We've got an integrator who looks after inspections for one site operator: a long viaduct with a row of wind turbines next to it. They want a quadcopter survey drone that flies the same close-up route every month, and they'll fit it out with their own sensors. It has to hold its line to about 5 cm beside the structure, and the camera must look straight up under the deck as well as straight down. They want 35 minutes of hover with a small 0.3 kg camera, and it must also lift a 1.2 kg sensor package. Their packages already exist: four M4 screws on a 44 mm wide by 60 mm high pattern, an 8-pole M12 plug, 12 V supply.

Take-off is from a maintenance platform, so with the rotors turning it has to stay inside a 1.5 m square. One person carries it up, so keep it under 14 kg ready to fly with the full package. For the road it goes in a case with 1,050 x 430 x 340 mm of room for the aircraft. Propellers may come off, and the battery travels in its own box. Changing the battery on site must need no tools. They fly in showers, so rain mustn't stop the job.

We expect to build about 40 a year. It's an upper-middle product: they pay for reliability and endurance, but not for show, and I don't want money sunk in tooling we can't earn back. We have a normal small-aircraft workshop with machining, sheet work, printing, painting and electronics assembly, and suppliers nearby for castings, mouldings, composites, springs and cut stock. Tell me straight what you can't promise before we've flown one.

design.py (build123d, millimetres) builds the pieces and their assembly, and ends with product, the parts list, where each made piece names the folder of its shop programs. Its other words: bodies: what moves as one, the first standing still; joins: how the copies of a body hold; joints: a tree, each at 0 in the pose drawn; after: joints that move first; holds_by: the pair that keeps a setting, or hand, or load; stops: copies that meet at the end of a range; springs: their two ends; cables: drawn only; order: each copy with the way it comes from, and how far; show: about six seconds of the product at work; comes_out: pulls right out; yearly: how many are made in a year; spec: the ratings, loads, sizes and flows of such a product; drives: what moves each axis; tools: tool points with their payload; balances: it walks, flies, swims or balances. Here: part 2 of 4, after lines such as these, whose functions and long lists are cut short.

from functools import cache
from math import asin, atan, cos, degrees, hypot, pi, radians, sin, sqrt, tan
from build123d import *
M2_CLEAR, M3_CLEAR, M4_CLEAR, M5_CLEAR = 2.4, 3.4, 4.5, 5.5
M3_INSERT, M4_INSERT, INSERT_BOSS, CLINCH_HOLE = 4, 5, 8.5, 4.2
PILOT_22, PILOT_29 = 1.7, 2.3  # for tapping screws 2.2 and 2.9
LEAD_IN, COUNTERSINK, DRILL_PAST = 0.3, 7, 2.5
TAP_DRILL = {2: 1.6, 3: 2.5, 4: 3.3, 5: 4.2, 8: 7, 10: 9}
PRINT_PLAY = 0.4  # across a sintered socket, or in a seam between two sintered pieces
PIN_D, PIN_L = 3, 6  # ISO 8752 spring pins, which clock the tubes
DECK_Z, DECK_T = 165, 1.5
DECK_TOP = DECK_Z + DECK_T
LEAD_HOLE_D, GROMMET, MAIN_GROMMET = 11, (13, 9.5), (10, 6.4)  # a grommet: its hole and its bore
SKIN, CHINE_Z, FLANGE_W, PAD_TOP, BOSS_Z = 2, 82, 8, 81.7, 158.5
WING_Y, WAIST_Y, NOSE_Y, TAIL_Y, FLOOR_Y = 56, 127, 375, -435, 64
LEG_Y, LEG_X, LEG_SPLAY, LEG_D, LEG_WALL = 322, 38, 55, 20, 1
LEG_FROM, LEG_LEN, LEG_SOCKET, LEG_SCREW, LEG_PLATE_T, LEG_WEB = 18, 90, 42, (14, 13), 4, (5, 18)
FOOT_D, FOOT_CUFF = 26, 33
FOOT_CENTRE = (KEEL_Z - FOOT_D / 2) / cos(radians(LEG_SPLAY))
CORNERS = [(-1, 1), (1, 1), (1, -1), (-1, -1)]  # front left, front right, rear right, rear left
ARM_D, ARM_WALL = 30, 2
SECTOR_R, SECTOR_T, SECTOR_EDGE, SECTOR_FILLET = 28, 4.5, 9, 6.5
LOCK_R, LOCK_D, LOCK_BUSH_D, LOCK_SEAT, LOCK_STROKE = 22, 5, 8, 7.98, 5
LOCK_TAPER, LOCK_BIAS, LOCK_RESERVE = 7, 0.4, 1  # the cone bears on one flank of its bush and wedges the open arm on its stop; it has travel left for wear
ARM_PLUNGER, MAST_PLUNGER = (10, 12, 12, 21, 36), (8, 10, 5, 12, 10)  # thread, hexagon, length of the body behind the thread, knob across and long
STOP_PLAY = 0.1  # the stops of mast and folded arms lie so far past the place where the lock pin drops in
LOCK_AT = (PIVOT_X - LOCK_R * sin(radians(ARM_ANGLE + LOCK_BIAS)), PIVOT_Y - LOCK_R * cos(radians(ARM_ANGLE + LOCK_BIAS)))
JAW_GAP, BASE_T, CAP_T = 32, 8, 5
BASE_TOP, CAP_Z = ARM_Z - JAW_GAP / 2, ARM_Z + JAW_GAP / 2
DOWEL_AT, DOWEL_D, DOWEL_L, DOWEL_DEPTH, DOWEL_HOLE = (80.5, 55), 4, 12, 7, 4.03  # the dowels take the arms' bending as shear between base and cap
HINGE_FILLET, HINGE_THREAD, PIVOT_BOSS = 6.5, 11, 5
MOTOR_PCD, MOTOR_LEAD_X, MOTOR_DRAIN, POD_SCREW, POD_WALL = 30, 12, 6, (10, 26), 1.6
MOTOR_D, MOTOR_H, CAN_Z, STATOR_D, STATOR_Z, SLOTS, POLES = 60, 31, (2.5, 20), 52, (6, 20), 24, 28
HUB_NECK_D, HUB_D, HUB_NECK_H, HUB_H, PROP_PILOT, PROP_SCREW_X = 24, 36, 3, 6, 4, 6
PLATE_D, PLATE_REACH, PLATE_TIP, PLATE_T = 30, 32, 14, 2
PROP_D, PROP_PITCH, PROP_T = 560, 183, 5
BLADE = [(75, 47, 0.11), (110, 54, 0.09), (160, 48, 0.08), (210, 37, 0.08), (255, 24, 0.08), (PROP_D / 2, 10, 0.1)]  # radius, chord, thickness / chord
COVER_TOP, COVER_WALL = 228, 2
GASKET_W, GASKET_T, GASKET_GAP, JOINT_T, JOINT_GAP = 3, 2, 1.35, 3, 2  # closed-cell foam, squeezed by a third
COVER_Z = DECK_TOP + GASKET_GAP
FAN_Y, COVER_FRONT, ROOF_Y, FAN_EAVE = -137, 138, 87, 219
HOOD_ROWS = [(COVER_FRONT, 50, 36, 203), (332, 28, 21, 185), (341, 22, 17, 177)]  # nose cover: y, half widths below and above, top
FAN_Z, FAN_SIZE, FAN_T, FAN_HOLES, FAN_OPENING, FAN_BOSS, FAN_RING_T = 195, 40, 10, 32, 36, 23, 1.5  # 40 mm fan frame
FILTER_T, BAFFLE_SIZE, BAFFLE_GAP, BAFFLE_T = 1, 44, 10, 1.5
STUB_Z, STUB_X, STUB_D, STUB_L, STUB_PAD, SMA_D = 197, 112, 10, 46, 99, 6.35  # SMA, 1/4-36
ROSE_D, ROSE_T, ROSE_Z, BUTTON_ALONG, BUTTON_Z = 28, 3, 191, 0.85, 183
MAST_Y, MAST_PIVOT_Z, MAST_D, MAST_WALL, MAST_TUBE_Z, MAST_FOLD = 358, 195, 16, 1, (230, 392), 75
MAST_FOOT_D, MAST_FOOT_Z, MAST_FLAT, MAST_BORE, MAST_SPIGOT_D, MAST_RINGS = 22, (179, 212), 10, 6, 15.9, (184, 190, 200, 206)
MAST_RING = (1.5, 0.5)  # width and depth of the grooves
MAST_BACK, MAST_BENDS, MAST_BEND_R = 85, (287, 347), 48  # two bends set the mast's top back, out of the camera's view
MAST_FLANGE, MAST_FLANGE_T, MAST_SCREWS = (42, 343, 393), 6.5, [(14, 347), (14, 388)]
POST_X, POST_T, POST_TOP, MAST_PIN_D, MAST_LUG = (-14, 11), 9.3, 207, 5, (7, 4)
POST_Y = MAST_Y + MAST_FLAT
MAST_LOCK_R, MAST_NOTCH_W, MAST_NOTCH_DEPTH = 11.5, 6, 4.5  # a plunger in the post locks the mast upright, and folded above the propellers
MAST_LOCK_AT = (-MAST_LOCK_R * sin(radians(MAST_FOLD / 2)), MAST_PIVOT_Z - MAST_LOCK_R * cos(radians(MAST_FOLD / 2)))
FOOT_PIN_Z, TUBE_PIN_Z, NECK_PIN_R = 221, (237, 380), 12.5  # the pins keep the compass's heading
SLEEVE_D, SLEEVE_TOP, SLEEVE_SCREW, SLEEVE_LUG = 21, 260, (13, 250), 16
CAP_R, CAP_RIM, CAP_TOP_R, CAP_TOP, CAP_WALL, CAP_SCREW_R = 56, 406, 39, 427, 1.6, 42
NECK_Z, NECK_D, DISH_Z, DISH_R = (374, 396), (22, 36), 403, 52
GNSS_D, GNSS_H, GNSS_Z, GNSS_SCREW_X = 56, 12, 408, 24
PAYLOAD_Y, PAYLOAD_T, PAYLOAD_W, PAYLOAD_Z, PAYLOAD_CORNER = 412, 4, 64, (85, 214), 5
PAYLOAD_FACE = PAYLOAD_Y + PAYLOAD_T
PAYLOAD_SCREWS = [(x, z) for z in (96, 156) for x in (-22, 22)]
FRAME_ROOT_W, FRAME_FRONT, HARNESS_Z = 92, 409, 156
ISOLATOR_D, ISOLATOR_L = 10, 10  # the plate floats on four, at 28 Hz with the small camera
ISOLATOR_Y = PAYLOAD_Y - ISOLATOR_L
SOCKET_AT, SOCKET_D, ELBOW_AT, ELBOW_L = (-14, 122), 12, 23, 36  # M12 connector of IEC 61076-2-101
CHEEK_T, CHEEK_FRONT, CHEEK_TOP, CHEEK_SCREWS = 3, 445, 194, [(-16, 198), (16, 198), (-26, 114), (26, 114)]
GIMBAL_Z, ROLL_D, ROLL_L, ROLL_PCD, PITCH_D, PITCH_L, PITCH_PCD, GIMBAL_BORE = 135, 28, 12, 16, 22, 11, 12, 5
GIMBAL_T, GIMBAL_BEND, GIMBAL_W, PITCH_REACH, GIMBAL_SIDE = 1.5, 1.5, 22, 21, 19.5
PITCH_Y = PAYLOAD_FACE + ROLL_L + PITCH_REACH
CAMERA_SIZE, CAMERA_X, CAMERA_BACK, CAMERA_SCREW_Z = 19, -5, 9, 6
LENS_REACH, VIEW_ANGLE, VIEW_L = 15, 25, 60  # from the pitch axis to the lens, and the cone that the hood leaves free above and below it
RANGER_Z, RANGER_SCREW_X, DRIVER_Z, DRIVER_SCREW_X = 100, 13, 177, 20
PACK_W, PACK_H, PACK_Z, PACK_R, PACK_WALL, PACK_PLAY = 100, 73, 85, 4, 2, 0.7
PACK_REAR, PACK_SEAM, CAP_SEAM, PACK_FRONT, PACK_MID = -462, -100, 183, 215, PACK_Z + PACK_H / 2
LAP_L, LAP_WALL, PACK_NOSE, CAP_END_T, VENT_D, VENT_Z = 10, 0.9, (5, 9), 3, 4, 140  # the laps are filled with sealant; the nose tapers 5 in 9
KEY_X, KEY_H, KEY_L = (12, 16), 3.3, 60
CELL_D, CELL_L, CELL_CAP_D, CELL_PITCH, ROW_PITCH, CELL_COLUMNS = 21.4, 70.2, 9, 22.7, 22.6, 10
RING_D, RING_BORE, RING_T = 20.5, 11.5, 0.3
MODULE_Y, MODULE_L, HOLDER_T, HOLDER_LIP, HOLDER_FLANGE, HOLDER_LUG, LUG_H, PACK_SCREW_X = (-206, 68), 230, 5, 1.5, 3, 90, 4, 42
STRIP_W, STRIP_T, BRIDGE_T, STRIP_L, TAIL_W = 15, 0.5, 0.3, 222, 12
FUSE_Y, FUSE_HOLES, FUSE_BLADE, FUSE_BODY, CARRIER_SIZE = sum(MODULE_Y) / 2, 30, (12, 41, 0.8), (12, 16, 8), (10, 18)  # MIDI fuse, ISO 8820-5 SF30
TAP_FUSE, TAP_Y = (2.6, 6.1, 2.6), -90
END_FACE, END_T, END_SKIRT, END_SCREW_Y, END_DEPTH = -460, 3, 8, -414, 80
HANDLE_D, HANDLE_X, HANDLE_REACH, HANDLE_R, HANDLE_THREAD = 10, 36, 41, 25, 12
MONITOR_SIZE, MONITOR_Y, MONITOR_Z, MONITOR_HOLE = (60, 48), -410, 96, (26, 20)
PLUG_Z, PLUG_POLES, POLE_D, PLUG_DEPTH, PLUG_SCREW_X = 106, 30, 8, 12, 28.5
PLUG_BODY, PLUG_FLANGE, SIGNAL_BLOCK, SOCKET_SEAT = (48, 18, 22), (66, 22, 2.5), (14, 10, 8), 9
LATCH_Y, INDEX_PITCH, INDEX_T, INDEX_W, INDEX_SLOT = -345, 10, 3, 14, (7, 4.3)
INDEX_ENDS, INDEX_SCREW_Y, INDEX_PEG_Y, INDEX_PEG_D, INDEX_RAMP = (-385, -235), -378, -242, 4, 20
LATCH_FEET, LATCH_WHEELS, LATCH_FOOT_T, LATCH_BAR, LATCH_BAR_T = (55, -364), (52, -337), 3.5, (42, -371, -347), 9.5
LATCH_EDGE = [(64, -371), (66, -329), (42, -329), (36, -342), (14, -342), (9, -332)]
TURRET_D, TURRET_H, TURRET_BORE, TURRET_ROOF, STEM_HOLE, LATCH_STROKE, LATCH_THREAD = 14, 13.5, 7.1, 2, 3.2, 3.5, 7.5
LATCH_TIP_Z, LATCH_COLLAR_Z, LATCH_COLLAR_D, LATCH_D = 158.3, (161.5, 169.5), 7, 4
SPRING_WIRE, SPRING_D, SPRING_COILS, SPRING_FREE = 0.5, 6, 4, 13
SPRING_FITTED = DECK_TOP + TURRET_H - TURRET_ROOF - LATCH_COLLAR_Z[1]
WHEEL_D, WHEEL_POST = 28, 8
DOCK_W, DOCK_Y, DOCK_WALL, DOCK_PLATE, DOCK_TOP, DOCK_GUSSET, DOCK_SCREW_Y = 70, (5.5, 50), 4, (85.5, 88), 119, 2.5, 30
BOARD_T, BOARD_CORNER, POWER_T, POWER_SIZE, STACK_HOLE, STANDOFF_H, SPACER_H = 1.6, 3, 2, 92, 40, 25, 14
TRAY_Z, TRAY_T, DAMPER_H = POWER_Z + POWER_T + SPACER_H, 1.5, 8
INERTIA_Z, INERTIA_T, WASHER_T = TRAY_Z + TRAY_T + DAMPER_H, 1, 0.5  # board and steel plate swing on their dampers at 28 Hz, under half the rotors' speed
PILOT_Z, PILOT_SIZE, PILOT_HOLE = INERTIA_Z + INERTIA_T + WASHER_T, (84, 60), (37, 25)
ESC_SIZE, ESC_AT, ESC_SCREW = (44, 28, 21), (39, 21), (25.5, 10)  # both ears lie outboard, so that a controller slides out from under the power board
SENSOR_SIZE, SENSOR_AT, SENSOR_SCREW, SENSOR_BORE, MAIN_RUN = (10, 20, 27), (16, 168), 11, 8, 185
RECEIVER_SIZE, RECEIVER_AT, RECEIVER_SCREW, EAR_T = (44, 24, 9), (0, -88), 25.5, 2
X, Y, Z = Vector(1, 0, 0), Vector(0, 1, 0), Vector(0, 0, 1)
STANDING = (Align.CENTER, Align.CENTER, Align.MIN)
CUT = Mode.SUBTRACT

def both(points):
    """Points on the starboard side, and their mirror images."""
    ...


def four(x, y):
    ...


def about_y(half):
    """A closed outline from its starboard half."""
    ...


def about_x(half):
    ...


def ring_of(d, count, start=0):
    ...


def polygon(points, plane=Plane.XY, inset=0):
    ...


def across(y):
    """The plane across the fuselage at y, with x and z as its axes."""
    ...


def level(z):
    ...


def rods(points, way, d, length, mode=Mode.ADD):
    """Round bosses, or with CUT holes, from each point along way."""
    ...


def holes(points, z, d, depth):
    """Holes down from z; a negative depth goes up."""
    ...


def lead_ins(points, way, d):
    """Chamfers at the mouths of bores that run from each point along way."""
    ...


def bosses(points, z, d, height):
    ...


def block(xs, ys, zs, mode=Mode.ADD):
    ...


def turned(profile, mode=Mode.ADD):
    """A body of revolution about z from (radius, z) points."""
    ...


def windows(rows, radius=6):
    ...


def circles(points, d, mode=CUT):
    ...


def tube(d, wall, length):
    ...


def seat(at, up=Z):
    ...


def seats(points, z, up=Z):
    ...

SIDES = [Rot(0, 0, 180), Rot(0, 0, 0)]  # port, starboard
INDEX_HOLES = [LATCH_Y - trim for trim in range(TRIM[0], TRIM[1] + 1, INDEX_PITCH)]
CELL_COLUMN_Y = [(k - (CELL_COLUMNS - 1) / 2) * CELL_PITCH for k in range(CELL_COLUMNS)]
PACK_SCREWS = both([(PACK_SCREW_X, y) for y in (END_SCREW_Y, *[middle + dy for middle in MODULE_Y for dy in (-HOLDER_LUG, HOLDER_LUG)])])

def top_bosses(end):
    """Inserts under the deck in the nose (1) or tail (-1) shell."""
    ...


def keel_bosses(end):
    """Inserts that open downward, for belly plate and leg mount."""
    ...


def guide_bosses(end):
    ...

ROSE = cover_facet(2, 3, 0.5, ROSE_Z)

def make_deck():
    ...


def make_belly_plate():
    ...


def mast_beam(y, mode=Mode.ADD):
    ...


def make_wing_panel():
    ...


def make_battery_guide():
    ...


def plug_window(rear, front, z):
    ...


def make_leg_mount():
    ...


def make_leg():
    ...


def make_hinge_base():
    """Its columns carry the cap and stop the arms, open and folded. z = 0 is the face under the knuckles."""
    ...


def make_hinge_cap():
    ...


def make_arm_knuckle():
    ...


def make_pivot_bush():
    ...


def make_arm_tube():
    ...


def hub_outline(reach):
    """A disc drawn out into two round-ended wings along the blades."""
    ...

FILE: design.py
def make_joint_gasket():
    """The arch between cover and nose cover. Drawn flat: its y is the height above the floor."""
    _, below, above, top = HOOD_ROWS[0]
    with BuildPart() as part:
        extrude(polygon(about_y([(below, COVER_Z), (above, top)])), JOINT_T, dir=Z)
        extrude(polygon(about_y([(below - GASKET_W - 0.5, COVER_Z), (above - GASKET_W + 0.5, top - GASKET_W)])), JOINT_T, dir=Z, mode=CUT)
    return part.part


def make_fan_ring():
    with BuildPart() as part:
        with BuildSketch():
            Circle(FAN_SIZE / 2 + 1)
            circles(four(FAN_HOLES / 2, FAN_HOLES / 2), 7, Mode.ADD)
            fillet([v for v in vertices() if abs(v.Y) > 1 and abs(hypot(v.X, v.Y) - FAN_SIZE / 2 - 1) < 0.01], 3)
            circles([(0, 0)], FAN_OPENING)
            circles(four(FAN_HOLES / 2, FAN_HOLES / 2), M3_CLEAR)
        extrude(amount=FAN_RING_T)
    return part.part


def make_fan_baffle():
    """The origin is on the fan's back; the fan's screws go into its posts."""
    posts = four(FAN_HOLES / 2, FAN_HOLES / 2)
    with BuildPart() as part:
        with BuildSketch(level(BAFFLE_GAP)):
            RectangleRounded(BAFFLE_SIZE, BAFFLE_SIZE, 5)
        extrude(amount=BAFFLE_T)
        bosses(posts, 0, 6.5, BAFFLE_GAP)
        holes(posts, 0, PILOT_29, -BAFFLE_GAP - BAFFLE_T)
    return part.part


def make_antenna_mount():
    """Lies on the cover's slanted side and gives the stub an upright seat. The origin is the middle of that seat."""
    wall = Plane(ROSE.origin - Vector(STUB_X, 0, STUB_Z), z_dir=ROSE.z_dir)
    with BuildPart() as part:
        rods([(0, 0, 0)], -X, STUB_D + 3, 14)
        split(bisect_by=wall, keep=Keep.TOP)
        rods([wall.origin], wall.z_dir, ROSE_D, ROSE_T)
        rods([(0, 0, 0)], X, STUB_D + 0.4, 5, CUT)
        rods([(0, 0, 0)], -X, SMA_D + 0.25, 14, CUT)
    return part.part


# ---------------------------------------------------------------- mast
LUG_TOP = MAST_PIVOT_Z + ((MAST_FOOT_D / 2 + STOP_PLAY) * cos(radians(MAST_FOLD)) - MAST_FOOT_D / 2) / sin(radians(MAST_FOLD))
NOTCH_ANGLE = MAST_FOLD / 2 + degrees(((MAST_NOTCH_W - LOCK_D) / 2 - STOP_PLAY) / MAST_LOCK_R)  # the pin lies by the notch's inner flank, the lug holds the other way
MAST_NOTCHES = both([(MAST_LOCK_R * sin(radians(NOTCH_ANGLE)), -MAST_LOCK_R * cos(radians(NOTCH_ANGLE)))])


def mast_flange():
    width, rear, front = MAST_FLANGE
    with BuildSketch() as sketch:
        with Locations((0, (rear + front) / 2 - MAST_Y)):
            RectangleRounded(width, front - rear, 4)
    return sketch.sketch


def mast_post():
    return polygon([(POST_X[side], POST_Y - MAST_Y + y) for side, y in ((1, 0), (1, POST_T), (0, POST_T), (0, 0))])


def mast_lug():
    """It runs round the corner from the post to the side of the foot."""
    near, far, post = MAST_FOOT_D / 2 + STOP_PLAY, MAST_FOOT_D / 2 + MAST_LUG[0], POST_Y - MAST_Y
    with BuildSketch() as sketch:
        add(polygon([(near, -MAST_LUG[1]), (far, -MAST_LUG[1]), (far, post + POST_T), (POST_X[0], post + POST_T), (POST_X[0], post), (near, post)]))
        fillet(vertices().sort_by_distance((near, post))[0], HINGE_FILLET)
    return sketch.sketch


def make_mast_base():
    """The lug stops the foot with its side when the mast is up, and with its top when it is folded. The origin is on the mast's axis."""
    with BuildPart() as part:
        extrude(mast_flange(), MAST_FLANGE_T, dir=Z)
        extrude(mast_lug(), LUG_TOP - DECK_TOP, dir=Z)
        extrude(mast_post(), POST_TOP - DECK_TOP, dir=Z)
        rods([(0, POST_Y - MAST_Y, MAST_PIVOT_Z - DECK_TOP)], Y, MAST_PIN_D, POST_T, CUT)
        rods([(MAST_LOCK_AT[0], POST_Y - MAST_Y, MAST_LOCK_AT[1] - DECK_TOP)], Y, MAST_PLUNGER[0], POST_T, CUT)  # M8 x 1
        holes([(0, 0)], MAST_FLANGE_T, LEAD_HOLE_D, MAST_FLANGE_T)
        holes([(x, y - MAST_Y) for x, y in both(MAST_SCREWS)], MAST_FLANGE_T, M3_CLEAR, MAST_FLANGE_T)
    return part.part


def make_mast_foot():
    """The origin is the pivot."""
    low, high, top = (z - MAST_PIVOT_Z for z in (*MAST_FOOT_Z, MAST_TUBE_Z[0]))
    r, spigot = MAST_FOOT_D / 2, MAST_SPIGOT_D / 2
    with BuildPart() as part:
        turned([(MAST_BORE / 2, low), (r - 0.5, low), (r, low + 0.5), (r, high), (spigot, high), (spigot, top - 0.5), (spigot - 0.5, top), (MAST_BORE / 2, top)])
        width, depth = MAST_RING
        for z in (ring - MAST_PIVOT_Z for ring in MAST_RINGS):
            turned([(r - depth, z), (r, z), (r, z + width), (r - depth, z + width)], CUT)
        block((-r, r), (MAST_FLAT, r), (low, high), CUT)
        rods([(0, 0, 0)], Y, 4, r, CUT)
        with BuildSketch(across(MAST_FLAT)):
            for x, z in MAST_NOTCHES:
                SlotCenterPoint((2 * x, z), (x, z), MAST_NOTCH_W)
        extrude(amount=MAST_NOTCH_DEPTH, mode=CUT)
        rods([(0, 0, FOOT_PIN_Z - MAST_PIVOT_Z)], Y, PIN_D, r, CUT)
    return part.part


def make_mast_clamp():
    height, (reach, screw_z) = SLEEVE_TOP - MAST_FOOT_Z[1], (SLEEVE_SCREW[0], SLEEVE_SCREW[1] - MAST_FOOT_Z[1])
    with BuildPart() as part:
        Cylinder(SLEEVE_D / 2, height, align=STANDING)
        chamfer(edges().sort_by(Axis.Z)[-1], 1.2)
        with BuildSketch(Plane.YZ):
            with Locations((reach - 4, screw_z)):
                RectangleRounded(20, 16, 5)
        extrude(amount=SLEEVE_LUG / 2, both=True)
        holes([(0, 0)], height, MAST_D, height)
        holes([(0, 0)], 0, MAST_SPIGOT_D + PRINT_PLAY, MAST_FOOT_Z[1] - MAST_TUBE_Z[0])
        lead_ins([(0, 0, height)], -Z, MAST_D)
        lead_ins([(0, 0, 0)], Z, MAST_SPIGOT_D + PRINT_PLAY)
        block((-0.75, 0.75), (0, 2 * reach), (MAST_TUBE_Z[0] - MAST_FOOT_Z[1] + 2, height), CUT)
        rods([(0, reach, screw_z)], -X, M3_CLEAR, SLEEVE_D, CUT)
        rods([(0, reach, screw_z)], X, PILOT_29, SLEEVE_D, CUT)
        for z, way in ((FOOT_PIN_Z, Y), (TUBE_PIN_Z[0], X)):
            rods([(0, 0, z - MAST_FOOT_Z[1])], way, PIN_D, SLEEVE_D, CUT)
    return part.part


def make_mast_tube():
    """Both ends are straight and upright; the top stands behind the foot."""
    low, high = MAST_TUBE_Z
    with BuildPart() as part:
        with BuildLine(Plane.YZ) as path:
            FilletPolyline((0, 0), (0, MAST_BENDS[0] - low), (-MAST_BACK, MAST_BENDS[1] - low), (-MAST_BACK, high - low), radius=MAST_BEND_R)
        for d, mode in ((MAST_D, Mode.ADD), (MAST_D - 2 * MAST_WALL, CUT)):
            with BuildSketch():
                circles([(0, 0)], d, Mode.ADD)
            sweep(path=path.line, mode=mode)
        rods([(0, -back, z - low) for back, z in zip((0, MAST_BACK), TUBE_PIN_Z)], X, PIN_D, MAST_D, CUT)
    return part.part


def hexagon(radius, z):
    return polygon(ring_of(2 * radius, 6, 90), level(z - CAP_RIM))


CAP_SCREWS = ring_of(2 * CAP_SCREW_R, 3, 90)


def make_antenna_base():
    """The origin is at the rim."""
    (low, high), (thin, thick) = (z - CAP_RIM for z in NECK_Z), NECK_D
    with BuildPart() as part:
        turned([(0, low), (thin / 2, low), (thick / 2, high), (thick / 2, DISH_Z - CAP_RIM), (0, DISH_Z - CAP_RIM)])
        loft([hexagon(DISH_R, DISH_Z), hexagon(CAP_R, CAP_RIM)], ruled=True)
        bosses(both([(GNSS_SCREW_X, 0)]), 0, 7, GNSS_Z - CAP_RIM)
        holes([(0, 0)], low, MAST_D + PRINT_PLAY, NECK_Z[0] - MAST_TUBE_Z[1])
        holes([(0, 0)], 0, MAST_D - 3, -low)
        rods([(0, 0, TUBE_PIN_Z[1] - CAP_RIM)], X, PIN_D, thick, CUT)
        holes(CAP_SCREWS, 0, M2_CLEAR, CAP_RIM - DISH_Z)
        holes(both([(GNSS_SCREW_X, 0)]), GNSS_Z - CAP_RIM, M3_CLEAR, GNSS_Z - DISH_Z)
    return part.part


def make_antenna_cap():
    with BuildPart() as room:
        loft([hexagon(CAP_R - 1.5 * CAP_WALL, CAP_RIM), hexagon(CAP_TOP_R - 0.7 * CAP_WALL, CAP_TOP - CAP_WALL)], ruled=True)
        holes(CAP_SCREWS, 0, 6, CAP_RIM - CAP_TOP)
    with BuildPart() as part:
        loft([hexagon(CAP_R, CAP_RIM), hexagon(CAP_TOP_R, CAP_TOP)], ruled=True)
        add(room.part, mode=CUT)
        holes(CAP_SCREWS, 0, PILOT_22, -9)
    return part.part


# ---------------------------------------------------------------- nose payload
def make_nose_frame():
    def section(y, width, wall=0):
        return polygon(about_y([(width / 2 - wall, PAYLOAD_Z[0] + wall), (width / 2 - wall, DECK_Z)]), across(y))

    with BuildPart() as room:
        loft([section(NOSE_Y, FRAME_ROOT_W, SKIN), section(FRAME_FRONT, PAYLOAD_W, SKIN)], ruled=True)
        rods([(x, NOSE_Y, z) for x, z in PAYLOAD_SCREWS], Y, ISOLATOR_D, ISOLATOR_Y - NOSE_Y, CUT)
        for x, z in PAYLOAD_SCREWS:
            block((x, 3 * x), (NOSE_Y, ISOLATOR_Y), (z - SKIN / 2, z + SKIN / 2), CUT)
        mast_beam(MAST_SCREWS[1][1], CUT)
        holes(both(MAST_SCREWS[1:]), DECK_Z, INSERT_BOSS, DECK_Z - BOSS_Z + SKIN)
    with BuildPart() as part:
        loft([section(NOSE_Y, FRAME_ROOT_W), section(FRAME_FRONT, PAYLOAD_W)], ruled=True)
        add(room.part, mode=CUT)
        for y, way in ((NOSE_Y, Y), (ISOLATOR_Y, -Y)):
            rods([(x, y, z) for x, z in PAYLOAD_SCREWS], way, M4_INSERT, 8, CUT)
        holes(both(MAST_SCREWS[1:]), DECK_Z, M3_INSERT, DECK_Z - BOSS_Z)
    return part.part


ROLL_SCREWS = [(x, GIMBAL_Z + z) for x, z in ring_of(ROLL_PCD, 4, 45)]
SENSOR_SCREWS = both([(RANGER_SCREW_X, RANGER_Z), (DRIVER_SCREW_X, DRIVER_Z)])


def make_payload_plate():
    """Drawn flat: its y is the height above the floor."""
    with BuildPart() as part:
        with BuildSketch():
            with Locations((0, sum(PAYLOAD_Z) / 2)):
                RectangleRounded(PAYLOAD_W, PAYLOAD_Z[1] - PAYLOAD_Z[0], PAYLOAD_CORNER)
            circles(PAYLOAD_SCREWS, M4_CLEAR)
            circles(CHEEK_SCREWS, M3_CLEAR)
            circles([(0, GIMBAL_Z)], GIMBAL_BORE + 2)
            circles([(0, HARNESS_Z)], LEAD_HOLE_D)
            circles(ROLL_SCREWS, M2_CLEAR)
            circles(SENSOR_SCREWS, 2)
        extrude(amount=PAYLOAD_T)
    return part.part


def make_payload_hood():
    """Two cheeks guard the camera and leave its view free from straight down to straight up."""
    half, low, back = PAYLOAD_W / 2, PAYLOAD_Z[0], PAYLOAD_FACE + 11
    with BuildPart() as part:
        with BuildSketch(Plane.YZ):
            add(polygon([(PAYLOAD_FACE, low), (CHEEK_FRONT - 8, low), (CHEEK_FRONT, low + 12), (CHEEK_FRONT, CHEEK_TOP), (PAYLOAD_FACE, CHEEK_TOP)]))
            fillet([v for v in vertices() if v.X > PAYLOAD_FACE + 1], 3)
        extrude(amount=half, both=True)
        block((CHEEK_T - half, half - CHEEK_T), (PAYLOAD_FACE, CHEEK_FRONT), (low + CHEEK_T, CHEEK_TOP), CUT)
        extrude(polygon(about_y([(half - 1, CHEEK_TOP - 4), (half - 1, CHEEK_TOP), (20, CHEEK_SCREWS[0][1] + 5)]), across(PAYLOAD_FACE)), back - PAYLOAD_FACE, dir=Y)
        rods([(x, PAYLOAD_FACE, z) for x, z in CHEEK_SCREWS[2:]], Y, 7.5, back - PAYLOAD_FACE)
        rods([(x, PAYLOAD_FACE, z) for x, z in CHEEK_SCREWS], Y, PILOT_29, 10, CUT)
        for way in (Z, -Z):
            with Locations(Plane(Vector(CAMERA_X, PITCH_Y, GIMBAL_Z) + way * LENS_REACH, z_dir=way)):
                Cone(1, 1 + VIEW_L * tan(radians(VIEW_ANGLE)), VIEW_L, align=STANDING, mode=CUT)
    return part.part


def angle_bracket(first, second, first_holes, second_holes):
    """Sheet bent square: one leg runs along -x from the outer corner at the origin, the other along +y. A hole: along, up, diameter."""
    outer = GIMBAL_BEND + GIMBAL_T
    with BuildPart() as part:
        with BuildSketch():
            add(polygon([(-first, 0), (0, 0), (0, second), (-GIMBAL_T, second), (-GIMBAL_T, GIMBAL_T), (-first, GIMBAL_T)]))
            fillet(vertices().sort_by_distance((0, 0))[0], outer)
            fillet(vertices().sort_by_distance((-GIMBAL_T, GIMBAL_T))[0], GIMBAL_BEND)
        extrude(amount=GIMBAL_W / 2, both=True)
        for along, up, d in first_holes:
            rods([(-along, 0, up)], Y, d, GIMBAL_T, CUT)
        for along, up, d in second_holes:
            rods([(0, along, up)], -X, d, GIMBAL_T, CUT)
    return part.part


def motor_holes(along, pcd):
    return [(along, 0, GIMBAL_BORE), *[(along + a, up, M2_CLEAR) for a, up in ring_of(pcd, 2, 90)]]


CRADLE_X = GIMBAL_SIDE - GIMBAL_T - PITCH_L
CRADLE_BACK = CAMERA_BACK + GIMBAL_T
ARM_LEGS = (GIMBAL_SIDE + 8, PITCH_REACH + 8, motor_holes(GIMBAL_SIDE, ROLL_PCD), motor_holes(PITCH_REACH, PITCH_PCD))
CRADLE_LEGS = (CRADLE_X - CAMERA_X + 7, CRADLE_BACK + 7, [(CRADLE_X - CAMERA_X, up, M2_CLEAR) for up in (-CAMERA_SCREW_Z, CAMERA_SCREW_Z)], motor_holes(CRADLE_BACK, PITCH_PCD))


def make_gimbal_arm():
    return angle_bracket(*ARM_LEGS)


def make_camera_cradle():
    return angle_bracket(*CRADLE_LEGS)


# ---------------------------------------------------------------- battery; its pieces have their z = 0 at the pack's middle
def pack_section(y, inset=0):
    with BuildSketch(across(y)) as sketch:
        RectangleRounded(PACK_W - 2 * inset, PACK_H - 2 * inset, max(PACK_R - inset, PACK_R - PACK_WALL))
    return sketch.sketch


def pack_sleeve(rear, front):
    extrude(pack_section(rear), front - rear, dir=Y)
    extrude(pack_section(rear, PACK_WALL), front - rear, dir=Y, mode=CUT)
    holes([p for p in PACK_SCREWS if rear < p[1] < front], PACK_H / 2, M3_CLEAR, PACK_H)


def inner_lap(seam, way):
    """The inner half of the wall runs on past the seam, into the front case."""
    extrude(pack_section(seam, PACK_WALL - LAP_WALL), LAP_L, dir=way)
    extrude(pack_section(seam, PACK_WALL), LAP_L, dir=way, mode=CUT)


def make_rear_case():
    """The ramp ahead of the index strip lifts the latch pin as the pack is pushed in."""
    roof, front = PACK_H / 2, INDEX_ENDS[1] + PRINT_PLAY / 2
    with BuildPart() as part:
        pack_sleeve(PACK_REAR, PACK_SEAM)
        inner_lap(PACK_SEAM, Y)
        bosses([(0, INDEX_SCREW_Y)], roof - 5, INSERT_BOSS, 5)
        holes([(0, INDEX_SCREW_Y)], roof, M3_INSERT, 4.1)
        bosses([(0, INDEX_PEG_Y)], roof, INDEX_PEG_D, INDEX_T)
        extrude(polygon([(front, roof), (front, roof + INDEX_T), (front + INDEX_T / tan(radians(INDEX_RAMP)), roof)], Plane.YZ), INDEX_W / 2, both=True)
    return part.part


def make_front_case():
    with BuildPart() as part:
        pack_sleeve(PACK_SEAM, CAP_SEAM)
        for seam, way in ((PACK_SEAM, Y), (CAP_SEAM, -Y)):
            extrude(pack_section(seam, LAP_WALL), LAP_L + PRINT_PLAY / 2, dir=way, mode=CUT)
        block(KEY_X, (CAP_SEAM - KEY_L, CAP_SEAM), (PACK_H / 2, PACK_H / 2 + KEY_H))
    return part.part


def make_front_cap():
    """It carries the socket, and stands on the cell holders' ends while the pack is wired."""
    (taper, length), z = PACK_NOSE, PLUG_Z - PACK_MID
    knee, inside, seat_y = PACK_FRONT - length, PACK_FRONT - CAP_END_T, PACK_FRONT - SOCKET_SEAT
    with BuildPart() as room:
        loft([pack_section(CAP_SEAM, PACK_WALL), pack_section(knee - 1, PACK_WALL), pack_section(inside, PACK_WALL + taper * (inside - knee + 1) / length)], ruled=True)
        block((-DOCK_W / 2, DOCK_W / 2), (seat_y, inside), (z - PLUG_FLANGE[1] / 2, z + PLUG_FLANGE[1] / 2), CUT)
        for sx, up in CORNERS:
            block((sx * (CELL_L / 2 - HOLDER_T), sx * CELL_L / 2), (CAP_SEAM, CAP_SEAM + 6), (up * (PACK_INSIDE[1] - LUG_H), up * PACK_H), CUT)
    with BuildPart() as part:
        loft([pack_section(CAP_SEAM), pack_section(knee), pack_section(PACK_FRONT, taper)], ruled=True)
        inner_lap(CAP_SEAM, -Y)
        add(room.part, mode=CUT)
        plug_window(seat_y, PACK_FRONT, z)
        rods(both([(PLUG_SCREW_X, seat_y, z)]), Y, PILOT_29, SOCKET_SEAT - 1.2, CUT)
        rods([(0, inside, VENT_Z - PACK_MID)], Y, VENT_D, CAP_END_T, CUT)
    return part.part


PACK_INSIDE = tuple((size - PRINT_PLAY) / 2 - PACK_WALL for size in (PACK_W, PACK_H))


def screw_lugs(x_from, ys, side=1):
    """Lugs under the case's roof and over its floor, with inserts for its screws."""
    high = PACK_INSIDE[1]
    for y in ys:
        for up in (-1, 1):
            block((side * x_from, side * PACK_SCREW_X), (y - 4, y + 4), (up * (high - LUG_H), up * high))
            rods([(side * PACK_SCREW_X, y, up * high)], Z * -up, INSERT_BOSS, LUG_H)
            rods([(side * PACK_SCREW_X, y, up * high)], Z * -up, M3_INSERT, LUG_H, CUT)


def make_cell_holder():
    """A channel. The cells stop on a lip, whose two pockets place a bridge plate and a strip, which are laid in from the side, and keep them apart."""
    high, face, ends = PACK_INSIDE[1], CELL_L / 2, (-MODULE_L / 2, MODULE_L / 2)
    with BuildPart() as part:
        block((face - HOLDER_T, PACK_SCREW_X), ends, (-high, high))
        block((face + HOLDER_LIP, PACK_SCREW_X), ends, (HOLDER_FLANGE - high, high - HOLDER_FLANGE), CUT)
        rods([(face, y, row * ROW_PITCH) for y in CELL_COLUMN_Y for row in (-1, 0, 1)], -X, CELL_D + PRINT_PLAY, HOLDER_T, CUT)
        with BuildSketch(Plane.YZ.offset(face)):
            for row, length, width in ((0.5, STRIP_L, ROW_PITCH + STRIP_W), (-1, STRIP_L, STRIP_W), (-1, MODULE_L, TAIL_W)):
                with Locations((0, row * ROW_PITCH)):
                    Rectangle(length + PRINT_PLAY, width + PRINT_PLAY)
        extrude(amount=HOLDER_LIP, mode=CUT)
        screw_lugs(face + HOLDER_LIP, (-HOLDER_LUG, HOLDER_LUG))
    return part.part


def cell_strip(width):
    with BuildSketch() as sketch:
        RectangleRounded(width, STRIP_L, 1)
    return sketch.sketch


def make_bridge_plate():
    """Joins two rows of ten cells in series."""
    with BuildPart() as part:
        extrude(cell_strip(ROW_PITCH + STRIP_W), BRIDGE_T, dir=Z)
    return part.part


def make_terminal_strip():
    with BuildPart() as part:
        extrude(cell_strip(STRIP_W), STRIP_T, dir=Z)
    return part.part


def make_link_strip():
    """Its tail reaches the main fuse, in the gap between the modules."""
    bolt = FUSE_Y - MODULE_Y[0] - FUSE_HOLES / 2
    with BuildPart() as part:
        with BuildSketch():
            add(cell_strip(STRIP_W))
            SlotCenterPoint((0, bolt / 2), (0, bolt), TAIL_W)
            circles([(0, bolt)], M5_CLEAR)
        extrude(amount=STRIP_T)
    return part.part


FUSE_BOLTS = about_x([(0, FUSE_HOLES / 2)])


def make_fuse_carrier():
    """It holds the fuse's nuts and shields the cells. z = 0 is the face under the link strips."""
    depth, width = CARRIER_SIZE
    half = FUSE_Y - MODULE_Y[0] - MODULE_L / 2
    with BuildPart() as part:
        block((-width / 2, width / 2), (-half, half), (-depth, 0))
        with BuildSketch():
            Rectangle(FUSE_BODY[0] + 1, FUSE_BODY[1] + 1)
            with Locations(*FUSE_BOLTS):
                RegularPolygon((8 + PRINT_PLAY) / 2, 6, major_radius=False)
        extrude(amount=-6.2, mode=CUT)
        holes(FUSE_BOLTS, 0, M5_CLEAR, depth)
    return part.part


def make_end_cap():
    """A drawer with the handle on its face and the monitor board on its floor. Its skirt is bedded in sealant."""
    wide, high = PACK_INSIDE
    inner, inset, board = END_FACE + END_T, PACK_WALL + PRINT_PLAY / 2, [(x, MONITOR_Y + y) for x, y in four(*MONITOR_HOLE)]
    with BuildPart() as part:
        extrude(pack_section(END_FACE, inset), END_T + END_SKIRT, dir=Y)
        extrude(pack_section(inner, inset + 2), END_SKIRT, dir=Y, mode=CUT)
        block((-wide + 2, wide - 2), (inner, END_FACE + END_DEPTH), (-high, 2 - high))
        for side in (-1, 1):
            block((side * (wide - 4), side * (wide - 2)), (inner, END_SCREW_Y - M3_INSERT / 2), (-high, high))
            screw_lugs(PACK_SCREW_X - 1, [END_SCREW_Y], side)
        bosses(board, -high, 6, MONITOR_Z - PACK_MID + high)
        holes(board, MONITOR_Z - PACK_MID, PILOT_22, 6.5)
        rods([(x, END_FACE, 0) for x in (-HANDLE_X, HANDLE_X)], Y, M5_CLEAR, END_T, CUT)
    return part.part


def make_handle():
    with BuildPart() as part:
        with BuildLine() as path:
            FilletPolyline((-HANDLE_X, 0), (-HANDLE_X, -HANDLE_REACH), (HANDLE_X, -HANDLE_REACH), (HANDLE_X, 0), radius=HANDLE_R)
        with BuildSketch(across(0)):
            circles([(-HANDLE_X, 0)], HANDLE_D, Mode.ADD)
        sweep(path=path.line)
        for d, depth in ((5, HANDLE_THREAD), (TAP_DRILL[5], HANDLE_THREAD + DRILL_PAST)):
            rods(both([(HANDLE_X, 0, 0)]), -Y, d, depth, CUT)
    return part.part


def make_index_strip():
    with BuildPart() as part:
        with BuildSketch():
            with Locations((0, sum(INDEX_ENDS) / 2)):
                RectangleRounded(INDEX_W, INDEX_ENDS[1] - INDEX_ENDS[0], 2)
            circles([(0, INDEX_PEG_Y)], INDEX_PEG_D + PRINT_PLAY)
            with Locations(*[(0, y) for y in INDEX_HOLES]):
                SlotOverall(*INDEX_SLOT, mode=CUT)  # wide enough for the pack's side play
        extrude(amount=INDEX_T)
        with Locations((0, INDEX_SCREW_Y, INDEX_T)):
            CounterSinkHole(M3_CLEAR / 2, COUNTERSINK / 2, INDEX_T, 90)
    return part.part


def latch_outline():
    with BuildSketch() as sketch:
        add(polygon(about_y([(x, y - LATCH_Y) for x, y in LATCH_EDGE])))
        fillet(vertices(), 3.5)
    return sketch.sketch


def latch_bar():
    half, rear, front = LATCH_BAR
    with BuildSketch() as sketch:
        with Locations((0, (rear + front) / 2 - LATCH_Y)):
            RectangleRounded(2 * half, front - rear, 3)
        Circle(TURRET_D / 2)
        fillet([v for v in vertices() if abs(v.X) < TURRET_D and v.Y < -1], 3.2)
    return sketch.sketch


def make_latch_bridge():
    """The origin is on the pin's axis."""
    with BuildPart() as part:
        extrude(latch_outline(), LATCH_FOOT_T, dir=Z)
        extrude(latch_bar(), LATCH_BAR_T, dir=Z)
        Cylinder(TURRET_D / 2, TURRET_H, align=STANDING)
        holes([(0, 0)], 0, TURRET_BORE, TURRET_ROOF - TURRET_H)
        holes([(0, 0)], TURRET_H, STEM_HOLE, TURRET_ROOF)
        holes([(x, y - LATCH_Y) for x, y in both([LATCH_FEET, LATCH_WHEELS])], LATCH_FOOT_T, M3_CLEAR, LATCH_FOOT_T)
    return part.part


LATCH_SHOULDER = DECK_TOP + TURRET_H - TURRET_ROOF - LATCH_STROKE
LATCH_END = DECK_TOP + TURRET_H + 6.5


def make_latch_pin():
    """The origin is its tip. The step on the stem ends the pull."""
    low, high, step, end = (z - LATCH_TIP_Z for z in (*LATCH_COLLAR_Z, LATCH_SHOULDER, LATCH_END))
    r, collar = LATCH_D / 2, LATCH_COLLAR_D / 2
    with BuildPart() as part:
        turned([(0, 0), (r - 0.5, 0), (r, 0.5), (r, low), (collar, low), (collar, high - LEAD_IN), (collar - LEAD_IN, high),
                (r, high), (r, step), (1.5, step), (1.5, end - 0.4), (1.1, end), (0, end)])
    return part.part


def make_latch_spring():
    return tube(SPRING_D, SPRING_WIRE, SPRING_FITTED)


# ---------------------------------------------------------------- boards
def bare_board(size, thickness, hole, d):
    with BuildPart() as part:
        with BuildSketch():
            RectangleRounded(*size, BOARD_CORNER)
            circles(four(*hole), d)
        extrude(amount=thickness)
    return part.part

def make_power_board():
    return bare_board((POWER_SIZE, POWER_SIZE), POWER_T, (STACK_HOLE, STACK_HOLE), 3.2)


def make_autopilot_board():
    return bare_board(PILOT_SIZE, BOARD_T, PILOT_HOLE, 3.2)


def make_inertia_plate():
    return bare_board(PILOT_SIZE, INERTIA_T, PILOT_HOLE, M3_CLEAR)


def make_monitor_board():
    return bare_board(MONITOR_SIZE, BOARD_T, MONITOR_HOLE, 2.4)


def make_autopilot_tray():
    with BuildPart() as part:
        with BuildSketch():
            RectangleRounded(2 * PILOT_HOLE[0] + 14, 2 * PILOT_HOLE[1] + 14, 6)
            for (sx, sy), (x, y) in zip(CORNERS, four(STACK_HOLE, STACK_HOLE)):
                with Locations((x - sx * 6, y - sy * 6)):
                    SlotCenterToCenter(12 * sqrt(2), 11, rotation=45 * sx * sy)
            windows([(0, 0, 2 * PILOT_HOLE[0] - 14, 2 * PILOT_HOLE[1] - 6)])
            circles(four(STACK_HOLE, STACK_HOLE), M3_CLEAR)
            circles(four(*PILOT_HOLE), CLINCH_HOLE)
        extrude(amount=TRAY_T)
    return part.part


# ---------------------------------------------------------------- bought parts
def headed(d, length, head):
    """A screw from its shank and the (radius, z) outline of its head."""
    with BuildPart() as part:
        turned([(0, -length), (0.38 * d, -length), (d / 2, 0.12 * d - length), *head])
    return part.part


def socketed(screw, top, across_flats, depth):
    with BuildPart() as part:
        add(screw)
        extrude(polygon(ring_of(across_flats / cos(pi / 6), 6), level(top)), depth, dir=-Z, mode=CUT)
    return part.part


@cache
def make_button_screw(d, length):
    r, h = 0.95 * d, 0.55 * d
    return socketed(headed(d, length, [(d / 2, 0), (r, 0), (r, 0.15 * h), (0.9 * r, 0.4 * h), (0.45 * r, h), (0, h)]), h, 0.64 * d, 0.6 * h)


@cache
def make_cap_screw(d, length):
    r = {2: 1.9, 3: 2.75, 4: 3.5, 5: 4.25}[d]
    return socketed(headed(d, length, [(d / 2, 0), (r, 0), (r, 0.9 * d), (0.9 * r, d), (0, d)]), d, 0.77 * d, 0.55 * d)


@cache
def make_countersunk_screw(length):
    return socketed(headed(3, length, [(1.5, -1.86), (3.36, 0), (0, 0)]), 0, 2, 1.1)


@cache
def make_pan_screw(d, length):
    h = 0.8 * d
    return headed(d, length, [(d / 2, 0), (d, 0), (d, 0.45 * h), (0.6 * d, h), (0, h)])


@cache
def make_tapping_screw(d, length):
    r, h = 0.95 * d, 0.83 * d
    with BuildPart() as part:
        turned([(0, -length), (0.1 * d, -length), (d / 2, 0.8 * d - length), (d / 2, 0), (r, 0), (r, 0.58 * h), (0.65 * r, h), (0, h)])
    return part.part


def make_shoulder_screw(d, length, thread, thread_l, head_d, head_h):
    """The origin is under the head."""
    r = d / 2 - 0.015
    with BuildPart() as part:
        turned([(0, -length - thread_l), (thread / 2, -length - thread_l), (thread / 2, -length), (r, -length), (r, 0), (head_d / 2, 0), (head_d / 2, head_h), (0, head_h)])
    return socketed(part.part, head_h, d / 2, 2.5)


def stepped(rows, bore=0):
    """A round part from (diameter, z from, z to) rows."""
    with BuildPart() as part:
        for d, low, high in rows:
            bosses([(0, 0)], low, d, high - low)
        if bore:
            holes([(0, 0)], 100, bore, 200)
    return part.part


def make_nut(d, across_flats, height):
    with BuildPart() as part:
        extrude(polygon(ring_of(across_flats / cos(pi / 6), 6)), height, dir=Z)
        holes([(0, 0)], height, d, height)
    return part.part


def make_lock_nut():
    with BuildPart() as part:
        add(make_nut(5, 8, 4.7))
        add(stepped([(7.5, 4.7, 6.2)], 5))
    return part.part


def make_plunger(d, across_flats, behind, knob_d, knob_l, taper=0, reserve=0):
    """Body and pin of an indexing plunger. The origin is on the hexagon's shoulder, and the pin points along z."""
    r, collar, tip, end = LOCK_D / 2, LOCK_D / 2 + 0.5, BASE_T + LOCK_STROKE, -behind - reserve - knob_l
    knob = [(knob_d / 2 * out, end + knob_d * up) for out, up in ((0, 0), (0.75, 0), (1, 0.12), (1, 0.35), (0.55, 0.45))]
    nose = r - (LOCK_STROKE - 0.5) * tan(radians(taper))
    with BuildPart() as body:
        add(stepped([(d, -behind, BASE_T)]))
        extrude(polygon(ring_of(across_flats / cos(pi / 6), 6)), 5, dir=-Z)
        holes([(0, 0)], BASE_T, LOCK_D + 0.06, BASE_T + behind)
        holes([(0, 0)], 3 + reserve, 2 * collar + 0.2, 2 + LOCK_STROKE + reserve)
    with BuildPart() as pin:
        turned([*knob, (knob[-1][0], end + knob_l), (r, end + knob_l), (r, 1), (collar, 1), (collar, 3), (r, 3), (r, BASE_T), (nose, tip - 0.5), (nose - 0.5, tip), (0, tip)])
    return body.part, pin.part


def make_lock_bush():
    slope = tan(radians(LOCK_TAPER))
    mouth = LOCK_D / 2 - (JAW_GAP - ARM_D) / 2 * slope + LOCK_R * radians(LOCK_BIAS)
    with BuildPart() as part:
        turned([(mouth, 0), (LOCK_BUSH_D / 2, 0), (LOCK_BUSH_D / 2, SECTOR_T - LEAD_IN), (LOCK_BUSH_D / 2 - LEAD_IN, SECTOR_T), (mouth - SECTOR_T * slope, SECTOR_T)])
    return part.part


def make_spring_pin():
    """The origin is its outer end."""
    return stepped([(PIN_D, -PIN_L, 0)], 1.8)


def make_dowel():
    with BuildPart() as part:
        Cylinder(DOWEL_D / 2, DOWEL_L, align=STANDING)
        chamfer(edges().filter_by(GeomType.CIRCLE), 0.1 * DOWEL_D)
    return part.part


BEARING_Z = (2, 19)


def make_motor_base():
    with BuildPart() as part:
        add(stepped([(46, 0, 5), (20, 5, BEARING_Z[1] + 5)], 13))
        holes([(0, 0)], 0, 15, -BEARING_Z[0] - 5)
        holes([(0, 0)], BEARING_Z[1], 15, -5)
        holes(ring_of(MOTOR_PCD, 4, 45), 0, 4, -5)
    return part.part


def make_motor_stator():
    low, high = STATOR_Z
    with BuildPart() as part:
        with BuildSketch(level(low)):
            Circle(17)
            with PolarLocations(21, SLOTS):
                Rectangle(9, 3.8)  # wound teeth
            with PolarLocations(STATOR_D / 2 - 0.8, SLOTS):
                Rectangle(1.4, 5.2)
            Circle(10, mode=CUT)
        extrude(amount=high - low)
    return part.part


def make_motor_can():
    with BuildPart() as part:
        add(stepped([(MOTOR_D, *CAN_Z)], MOTOR_D - 3))
        with BuildSketch(level(STATOR_Z[0])):
            with PolarLocations(STATOR_D / 2 + 1.6, POLES):
                Rectangle(2.4, 4.6)  # magnets
        extrude(amount=STATOR_Z[1] - STATOR_Z[0])
    return part.part


def make_motor_bell():
    """The bright top with the shaft, its retaining clip and the propeller's pilot."""
    r, low, pilot = MOTOR_D / 2, CAN_Z[1], MOTOR_H + HUB_H + PROP_T + PLATE_T
    with BuildPart() as part:
        turned([(0, 0.6), (3, 0.6), (3, 1.3), (4.3, 1.3), (4.3, BEARING_Z[0]), (3, BEARING_Z[0]), (3, BEARING_Z[1] + 5),
                (4.2, BEARING_Z[1] + 5), (4.2, BEARING_Z[1] + 6), (20, BEARING_Z[1] + 6), (r - 2.5, low + 1), (r - 2.5, low),
                (r, low), (r, low + 2), (r - 2.5, low + 4.5), (r - 4.5, low + 4.5), (r - 9, MOTOR_H - 1),
                (r - 11, MOTOR_H), (PROP_PILOT / 2 - 0.02, MOTOR_H), (PROP_PILOT / 2 - 0.02, pilot), (0, pilot)])
        holes(both([(PROP_SCREW_X, 0)]), MOTOR_H, 3, 6)
    return part.part


def aerofoil(radius, chord, thickness, angle, sense, camber=0.035):
    """A blade section; its leading edge points to y times sense."""
    def point(x, fullness, side):
        ahead, up = (0.42 - x) * chord, 4 * camber * x * (1 - x) * chord + side * max(fullness * thickness * chord / 2, 0.25)
        return Vector(radius, sense * (ahead * cos(angle) - up * sin(angle)), PROP_T / 2 + ahead * sin(angle) + up * cos(angle))

    upper, lower = ([point(x, fullness, side) for x, fullness in ((0, 0.25), (0.33, 1), (0.67, 0.75), (1, 0))] for side in (1, -1))
    return Wire([Edge.make_spline(upper, parameters=[0, 1, 2, 3]), Edge.make_line(upper[-1], lower[-1]),
                 Edge.make_spline(lower[::-1], parameters=[0, 1, 2, 3]), Edge.make_line(lower[0], upper[0])])


def make_propeller(sense):
    sections = [aerofoil(PLATE_REACH + 1, 13, 0.32, 0, sense, 0), aerofoil(48, 26, 0.18, radians(14), sense)]
    sections += [aerofoil(r, chord, thickness, atan(PROP_PITCH / (2 * pi * r)), sense) for r, chord, thickness in BLADE]
    blade = Solid.make_loft(sections)
    with BuildPart() as part:
        extrude(hub_outline(PLATE_REACH + 7), PROP_T, dir=Z)
        with PolarLocations(0, 2):
            add(blade)
    return part.part


def make_foot():
    """The origin is the end of the leg."""
    centre = FOOT_CENTRE - LEG_FROM - LEG_LEN
    with BuildPart() as part:
        bosses([(0, 0)], centre - FOOT_CUFF, FOOT_D, FOOT_CUFF + FOOT_D / 2)
        fillet(edges().sort_by(Axis.Z)[-1], FOOT_D / 2 - 0.01)
        holes([(0, 0)], 0, LEG_D - 0.6, FOOT_CUFF)
    return part.part


def eared(size, screws, d):
    """A boxed unit with an ear along x for each M2 or M3 screw."""
    ear = d + 0.5
    with BuildPart() as part:
        Box(*size, align=STANDING)
        fillet(edges().filter_by(Axis.Z), 2)
        for x, y in screws:
            block((0, x + ear * x / abs(x)), (y - ear, y + ear), (0, EAR_T))
        holes(screws, EAR_T, {2: M2_CLEAR, 3: M3_CLEAR}[d], EAR_T)
    return part.part


def make_motor_controller():
    length, width, height = ESC_SIZE
    with BuildPart() as part:
        add(eared(ESC_SIZE, about_x([ESC_SCREW]), 3))
        for k in range(7):
            block((4.6 * k - 15, 4.6 * k - 12.2), (-width, width), (height - 8, height), CUT)  # fins
    return part.part


def make_gnss_unit():
    with BuildPart() as part:
        Cylinder(GNSS_D / 2, 6.5, align=STANDING)
        Box(36, 36, GNSS_H, align=STANDING)
        holes(both([(GNSS_SCREW_X, 0)]), 0, 3, -5.5)
    return part.part


def make_fan():
    with BuildPart() as part:
        with BuildSketch():
            RectangleRounded(FAN_SIZE, FAN_SIZE, 3)
            circles([(0, 0)], FAN_SIZE - 2)
            circles(four(FAN_HOLES / 2, FAN_HOLES / 2), M3_CLEAR)
        extrude(amount=FAN_T)
        bosses([(0, 0)], 1, 20, FAN_T - 1)
        with Locations((0, 0, FAN_T - 0.5)):
            for angle in (0, 90):
                Box(FAN_SIZE - 1, 2, 1, rotation=(0, 0, angle))
        with Locations((0, 0, FAN_T / 2 - 0.5)):
            with PolarLocations(13.7, 7):
                Box(8.4, 9.5, 0.8, rotation=(35, 0, 0))
    return part.part


def make_antenna_stub():
    with BuildPart() as part:
        add(stepped([(SMA_D, STUB_PAD - STUB_X - 5, 0), (STUB_D, 0, STUB_L)]))
        fillet(edges().sort_by(Axis.Z)[-1], 2)
    return part.part


def make_gimbal_half(d, length, pcd, count, start):
    """Stator or rotor of a gimbal motor, from its mounting face at z = 0."""
    with BuildPart() as part:
        add(stepped([(d, 0, length)], GIMBAL_BORE))
        holes(ring_of(pcd, count, start), 0, 2, -3.5)
    return part.part


def make_gimbal_motor(d, length, pcd, stator_holes, stator_start):
    """Stator with its hollow spindle, and the rotor that runs on it."""
    with BuildPart() as stator:
        add(make_gimbal_half(d, 4, pcd, stator_holes, stator_start))
        add(stepped([(7.5, 4, length - 1)], GIMBAL_BORE))
        add(stepped([(d - 5, 4, length - 4.5)], GIMBAL_BORE))
    with BuildPart() as rotor:
        add(make_gimbal_half(d, length - 4.1, pcd, 2, 90))
        holes([(0, 0)], 0.9, 7.56, -length)
        holes([(0, 0)], 4.4, d - 4.4, -length)
    return stator.part, rotor.part


def make_camera():
    """The origin is the middle of its back; it looks along z."""
    with BuildPart() as part:
        Box(CAMERA_SIZE - 3, CAMERA_SIZE, 15, align=STANDING)
        fillet(edges().filter_by(Axis.Z), 2)
        add(stepped([(12, 15, 21), (14, 21, 24)]))
        holes([(0, 0)], 24, 11, 1)
        holes(about_x([(0, CAMERA_SCREW_Z)]), 0, 2, -3.5)
    return part.part


def make_range_finder():
    with BuildPart() as part:
        add(eared((20, 16, 20), both([(RANGER_SCREW_X, 0)]), 2))
        holes(both([(4.8, 0)]), 20, 8, 1.5)
    return part.part


def connector_shell(z_body, z_flange):
    with BuildSketch(level(z_body)) as body:
        RectangleRounded(*PLUG_BODY[:2], 1)
    with BuildSketch(level(z_flange)) as flange:
        RectangleRounded(*PLUG_FLANGE[:2], 2)
        circles(both([(PLUG_SCREW_X, 0)]), M3_CLEAR)
    extrude(body.sketch, PLUG_BODY[2], dir=Z)
    extrude(flange.sketch, PLUG_FLANGE[2], dir=Z)


POLES_AT = both([(PLUG_POLES / 2, 0)])


def make_pack_socket():
    """The origin is on the pack's front, and z points out."""
    wide, high, deep = SIGNAL_BLOCK
    with BuildPart() as part:
        connector_shell(-PLUG_BODY[2], -SOCKET_SEAT - PLUG_FLANGE[2])
        holes(POLES_AT, 0, POLE_D, PLUG_DEPTH + 1)
        lead_ins([(x, y, 0) for x, y in POLES_AT], -Z, POLE_D)
        block((-wide / 2, wide / 2), (-high / 2, high / 2), (-deep, 0), CUT)
    return part.part


def make_pack_plug():
    """Its contacts float in the shell by more than the pack's play."""
    wide, high, deep = (size - PRINT_PLAY for size in SIGNAL_BLOCK)
    with BuildPart() as part:
        connector_shell(0, DOCK_Y[0] - PLUG_FLANGE[2])
        bosses(POLES_AT, -PLUG_DEPTH, POLE_D + 0.04, PLUG_DEPTH)
        chamfer(edges().group_by(Axis.Z)[0], 1.5)
        block((-wide / 2, wide / 2), (-high / 2, high / 2), (-deep, 0))
    return part.part


def make_main_fuse():
    with BuildPart() as part:
        with BuildSketch():
            RectangleRounded(*FUSE_BLADE[:2], 2)
            circles(FUSE_BOLTS, 5.2)
        extrude(amount=FUSE_BLADE[2])
        with Locations((0, 0, FUSE_BLADE[2] / 2)):
            Box(*FUSE_BODY)
    return part.part


def make_current_sensor():
    with BuildPart() as part:
        add(eared(SENSOR_SIZE, both([(SENSOR_SCREW, 0)]), 3))
        rods([(-SENSOR_SCREW, 0, MAIN_RUN - DECK_TOP)], X, SENSOR_BORE, 2 * SENSOR_SCREW, CUT)
    return part.part


def make_fan_filter():
    with BuildPart() as part:
        with BuildSketch():
            RectangleRounded(FAN_SIZE, FAN_SIZE, 3)
            circles(four(FAN_HOLES / 2, FAN_HOLES / 2), M3_CLEAR)
            with GridLocations(4, 4, 7, 7):
                Rectangle(3.2, 3.2, mode=CUT)
        extrude(amount=FILTER_T)
    return part.part


def make_payload_socket():
    with BuildPart() as part:
        add(stepped([(SOCKET_D, -12, 0), (17, 0, 3), (15, 3, 11)]))
        holes([(0, 0)], 11, SOCKET_D, 8)
    return part.part


def make_payload_plug():
    """The origin is the socket's; the lead leaves along x."""
    with BuildPart() as part:
        add(stepped([(SOCKET_D, 4, 11), (15, 11, 17), (13, 17, ELBOW_AT + 6.5)]))
        rods([(0, 0, ELBOW_AT)], X, 11, ELBOW_L)
    return part.part


def make_grommet(hole, bore):
    return stepped([(hole + 4, -1.5, 0), (hole, 0, DECK_T), (hole + 4, DECK_T, DECK_T + 1.5)], bore)


def make_cable_bush(d, length):
    """The origin is under its flange."""
    return stepped([(d, -length, 0), (d + 2, 0, 0.8)], d - 1.5)


def make_board_spacer():
    with BuildPart() as part:
        extrude(polygon(ring_of(5.5 / cos(pi / 6), 6)), SPACER_H, dir=Z)
        bosses([(0, 0)], -7, 3, 7)
        holes([(0, 0)], SPACER_H, 3, 7)
    return part.part


def make_damper(d, length, screw, stud):
    with BuildPart() as part:
        add(stepped([(screw, -stud, 0), (d, 0, length)]))
        holes([(0, 0)], length, screw, stud + 0.5)
    return part.part


def make_thumb_screw(length):
    with BuildPart() as part:
        add(stepped([(3, -length, 0), (9, 0, WHEEL_POST), (WHEEL_D, WHEEL_POST, WHEEL_POST + 4.5)]))
        fillet([e for e in edges().filter_by(GeomType.CIRCLE) if e.radius > 10], 1.5)
    return part.part


def make_cell():
    return stepped([(CELL_D, 0, CELL_L - RING_T), (CELL_CAP_D, CELL_L - RING_T, CELL_L)])


# ---------------------------------------------------------------- where the copies stand
def facing(at, way, x_dir):
    return Location(Plane(at, x_dir=x_dir, z_dir=way))


def on_nose(points, y, up):
    return [seat((x, y, z), up) for x, z in points]


def within(frames, places):
    return [frame * place for frame in frames for place in places]


PACK = Pos(0, 0, PACK_MID)
PLUG = facing((0, PACK_FRONT, PLUG_Z), Y, X)
DOCK = Pos(0, PACK_FRONT, 0)
SOCKET = facing((SOCKET_AT[0], NOSE_Y, SOCKET_AT[1]), Y, X)
LATCH = Pos(0, LATCH_Y, 0)
MAST = Pos(0, MAST_Y, 0)
MAST_HEAD = Pos(0, MAST_Y - MAST_BACK, 0)
PLUNGERS = seats(four(*LOCK_AT), BASE_TOP - BASE_T)
MAST_LOCK = seat((MAST_LOCK_AT[0], POST_Y + POST_T, MAST_LOCK_AT[1]), -Y)
MAST_PINS = [((0, SLEEVE_D / 2, FOOT_PIN_Z), Y), ((SLEEVE_D / 2, 0, TUBE_PIN_Z[0]), X), ((NECK_PIN_R, -MAST_BACK, TUBE_PIN_Z[1]), X)]
FAN_SEAT = FAN_Y + COVER_WALL * 1.1
FAN_BACK = FAN_SEAT + FILTER_T + FAN_T
STUBS = [side * Pos(STUB_X, 0, STUB_Z) for side in SIDES]
SHELL_TOPS, SHELL_KEELS, SHELL_GUIDES = ([*where(1), *where(-1)] for where in (top_bosses, keel_bosses, guide_bosses))
CELLS = [  # neighbouring rows and modules lie the other way round
    seat((-way * CELL_L / 2, module_y + y, PACK_MID + row * ROW_PITCH), X * way)
    for module_y, first in zip(MODULE_Y, (1, -1)) for row, way in ((-1, first), (0, -first), (1, first)) for y in CELL_COLUMN_Y
]
CELL_ROWS = [[range(1 + (3 * m + r) * CELL_COLUMNS, 1 + (3 * m + r + 1) * CELL_COLUMNS) for r in range(3)] for m in range(2)]


def on_cells(side, y, row):
    return facing((side * CELL_L / 2, y, PACK_MID + row * ROW_PITCH), X * side, Z)


FUSE = on_cells(-1, FUSE_Y, 1)
CASE_INSERTS = seats(PACK_SCREWS, PACK_MID + PACK_INSIDE[1]) + seats(PACK_SCREWS, PACK_MID - PACK_INSIDE[1], -Z)
CELL_TAPS = {  # from the pack's minus up to its plus; each tap leaves through a fuse: side, module and height
    "Terminal strip-2": (1, 1, 94), "Bridge plate-2": (-1, 1, 100), "Bridge plate-4": (1, 1, 128), "Link strip-1": (-1, 0, 144),
    "Bridge plate-3": (1, 0, 143), "Bridge plate-1": (-1, 0, 106), "Terminal strip-1": (1, 0, 103),
}
TAPS = [facing((side * (CELL_L / 2 + (BRIDGE_T if "Bridge" in strip else STRIP_T)), MODULE_Y[module] + TAP_Y, z), X * side, Z) for strip, (side, module, z) in CELL_TAPS.items()]
ROLL_FACE, PITCH_FACE = PAYLOAD_FACE + ROLL_L, GIMBAL_SIDE - GIMBAL_T
ROLL_BOLTS, PITCH_BOLTS, CAMERA_BOLTS = ([GIMBAL_Z - r, GIMBAL_Z + r] for r in (ROLL_PCD / 2, PITCH_PCD / 2, CAMERA_SCREW_Z))
GIMBAL_BUSHES = [seat((0, ROLL_FACE + GIMBAL_T, GIMBAL_Z), Y), seat((CRADLE_X - GIMBAL_T, PITCH_Y, GIMBAL_Z), -X), seat((GIMBAL_SIDE, PITCH_Y, GIMBAL_Z), X)]

if __name__ == "__main__":
    deck, belly, wing, guide, leg_mount, leg, foot = make_deck(), make_belly_plate(), make_wing_panel(), make_battery_guide(), make_leg_mount(), make_leg(), make_foot()
    hinge_base, hinge_cap, knuckle, bush, arm_tube = make_hinge_base(), make_hinge_cap(), make_arm_knuckle(), make_pivot_bush(), make_arm_tube()
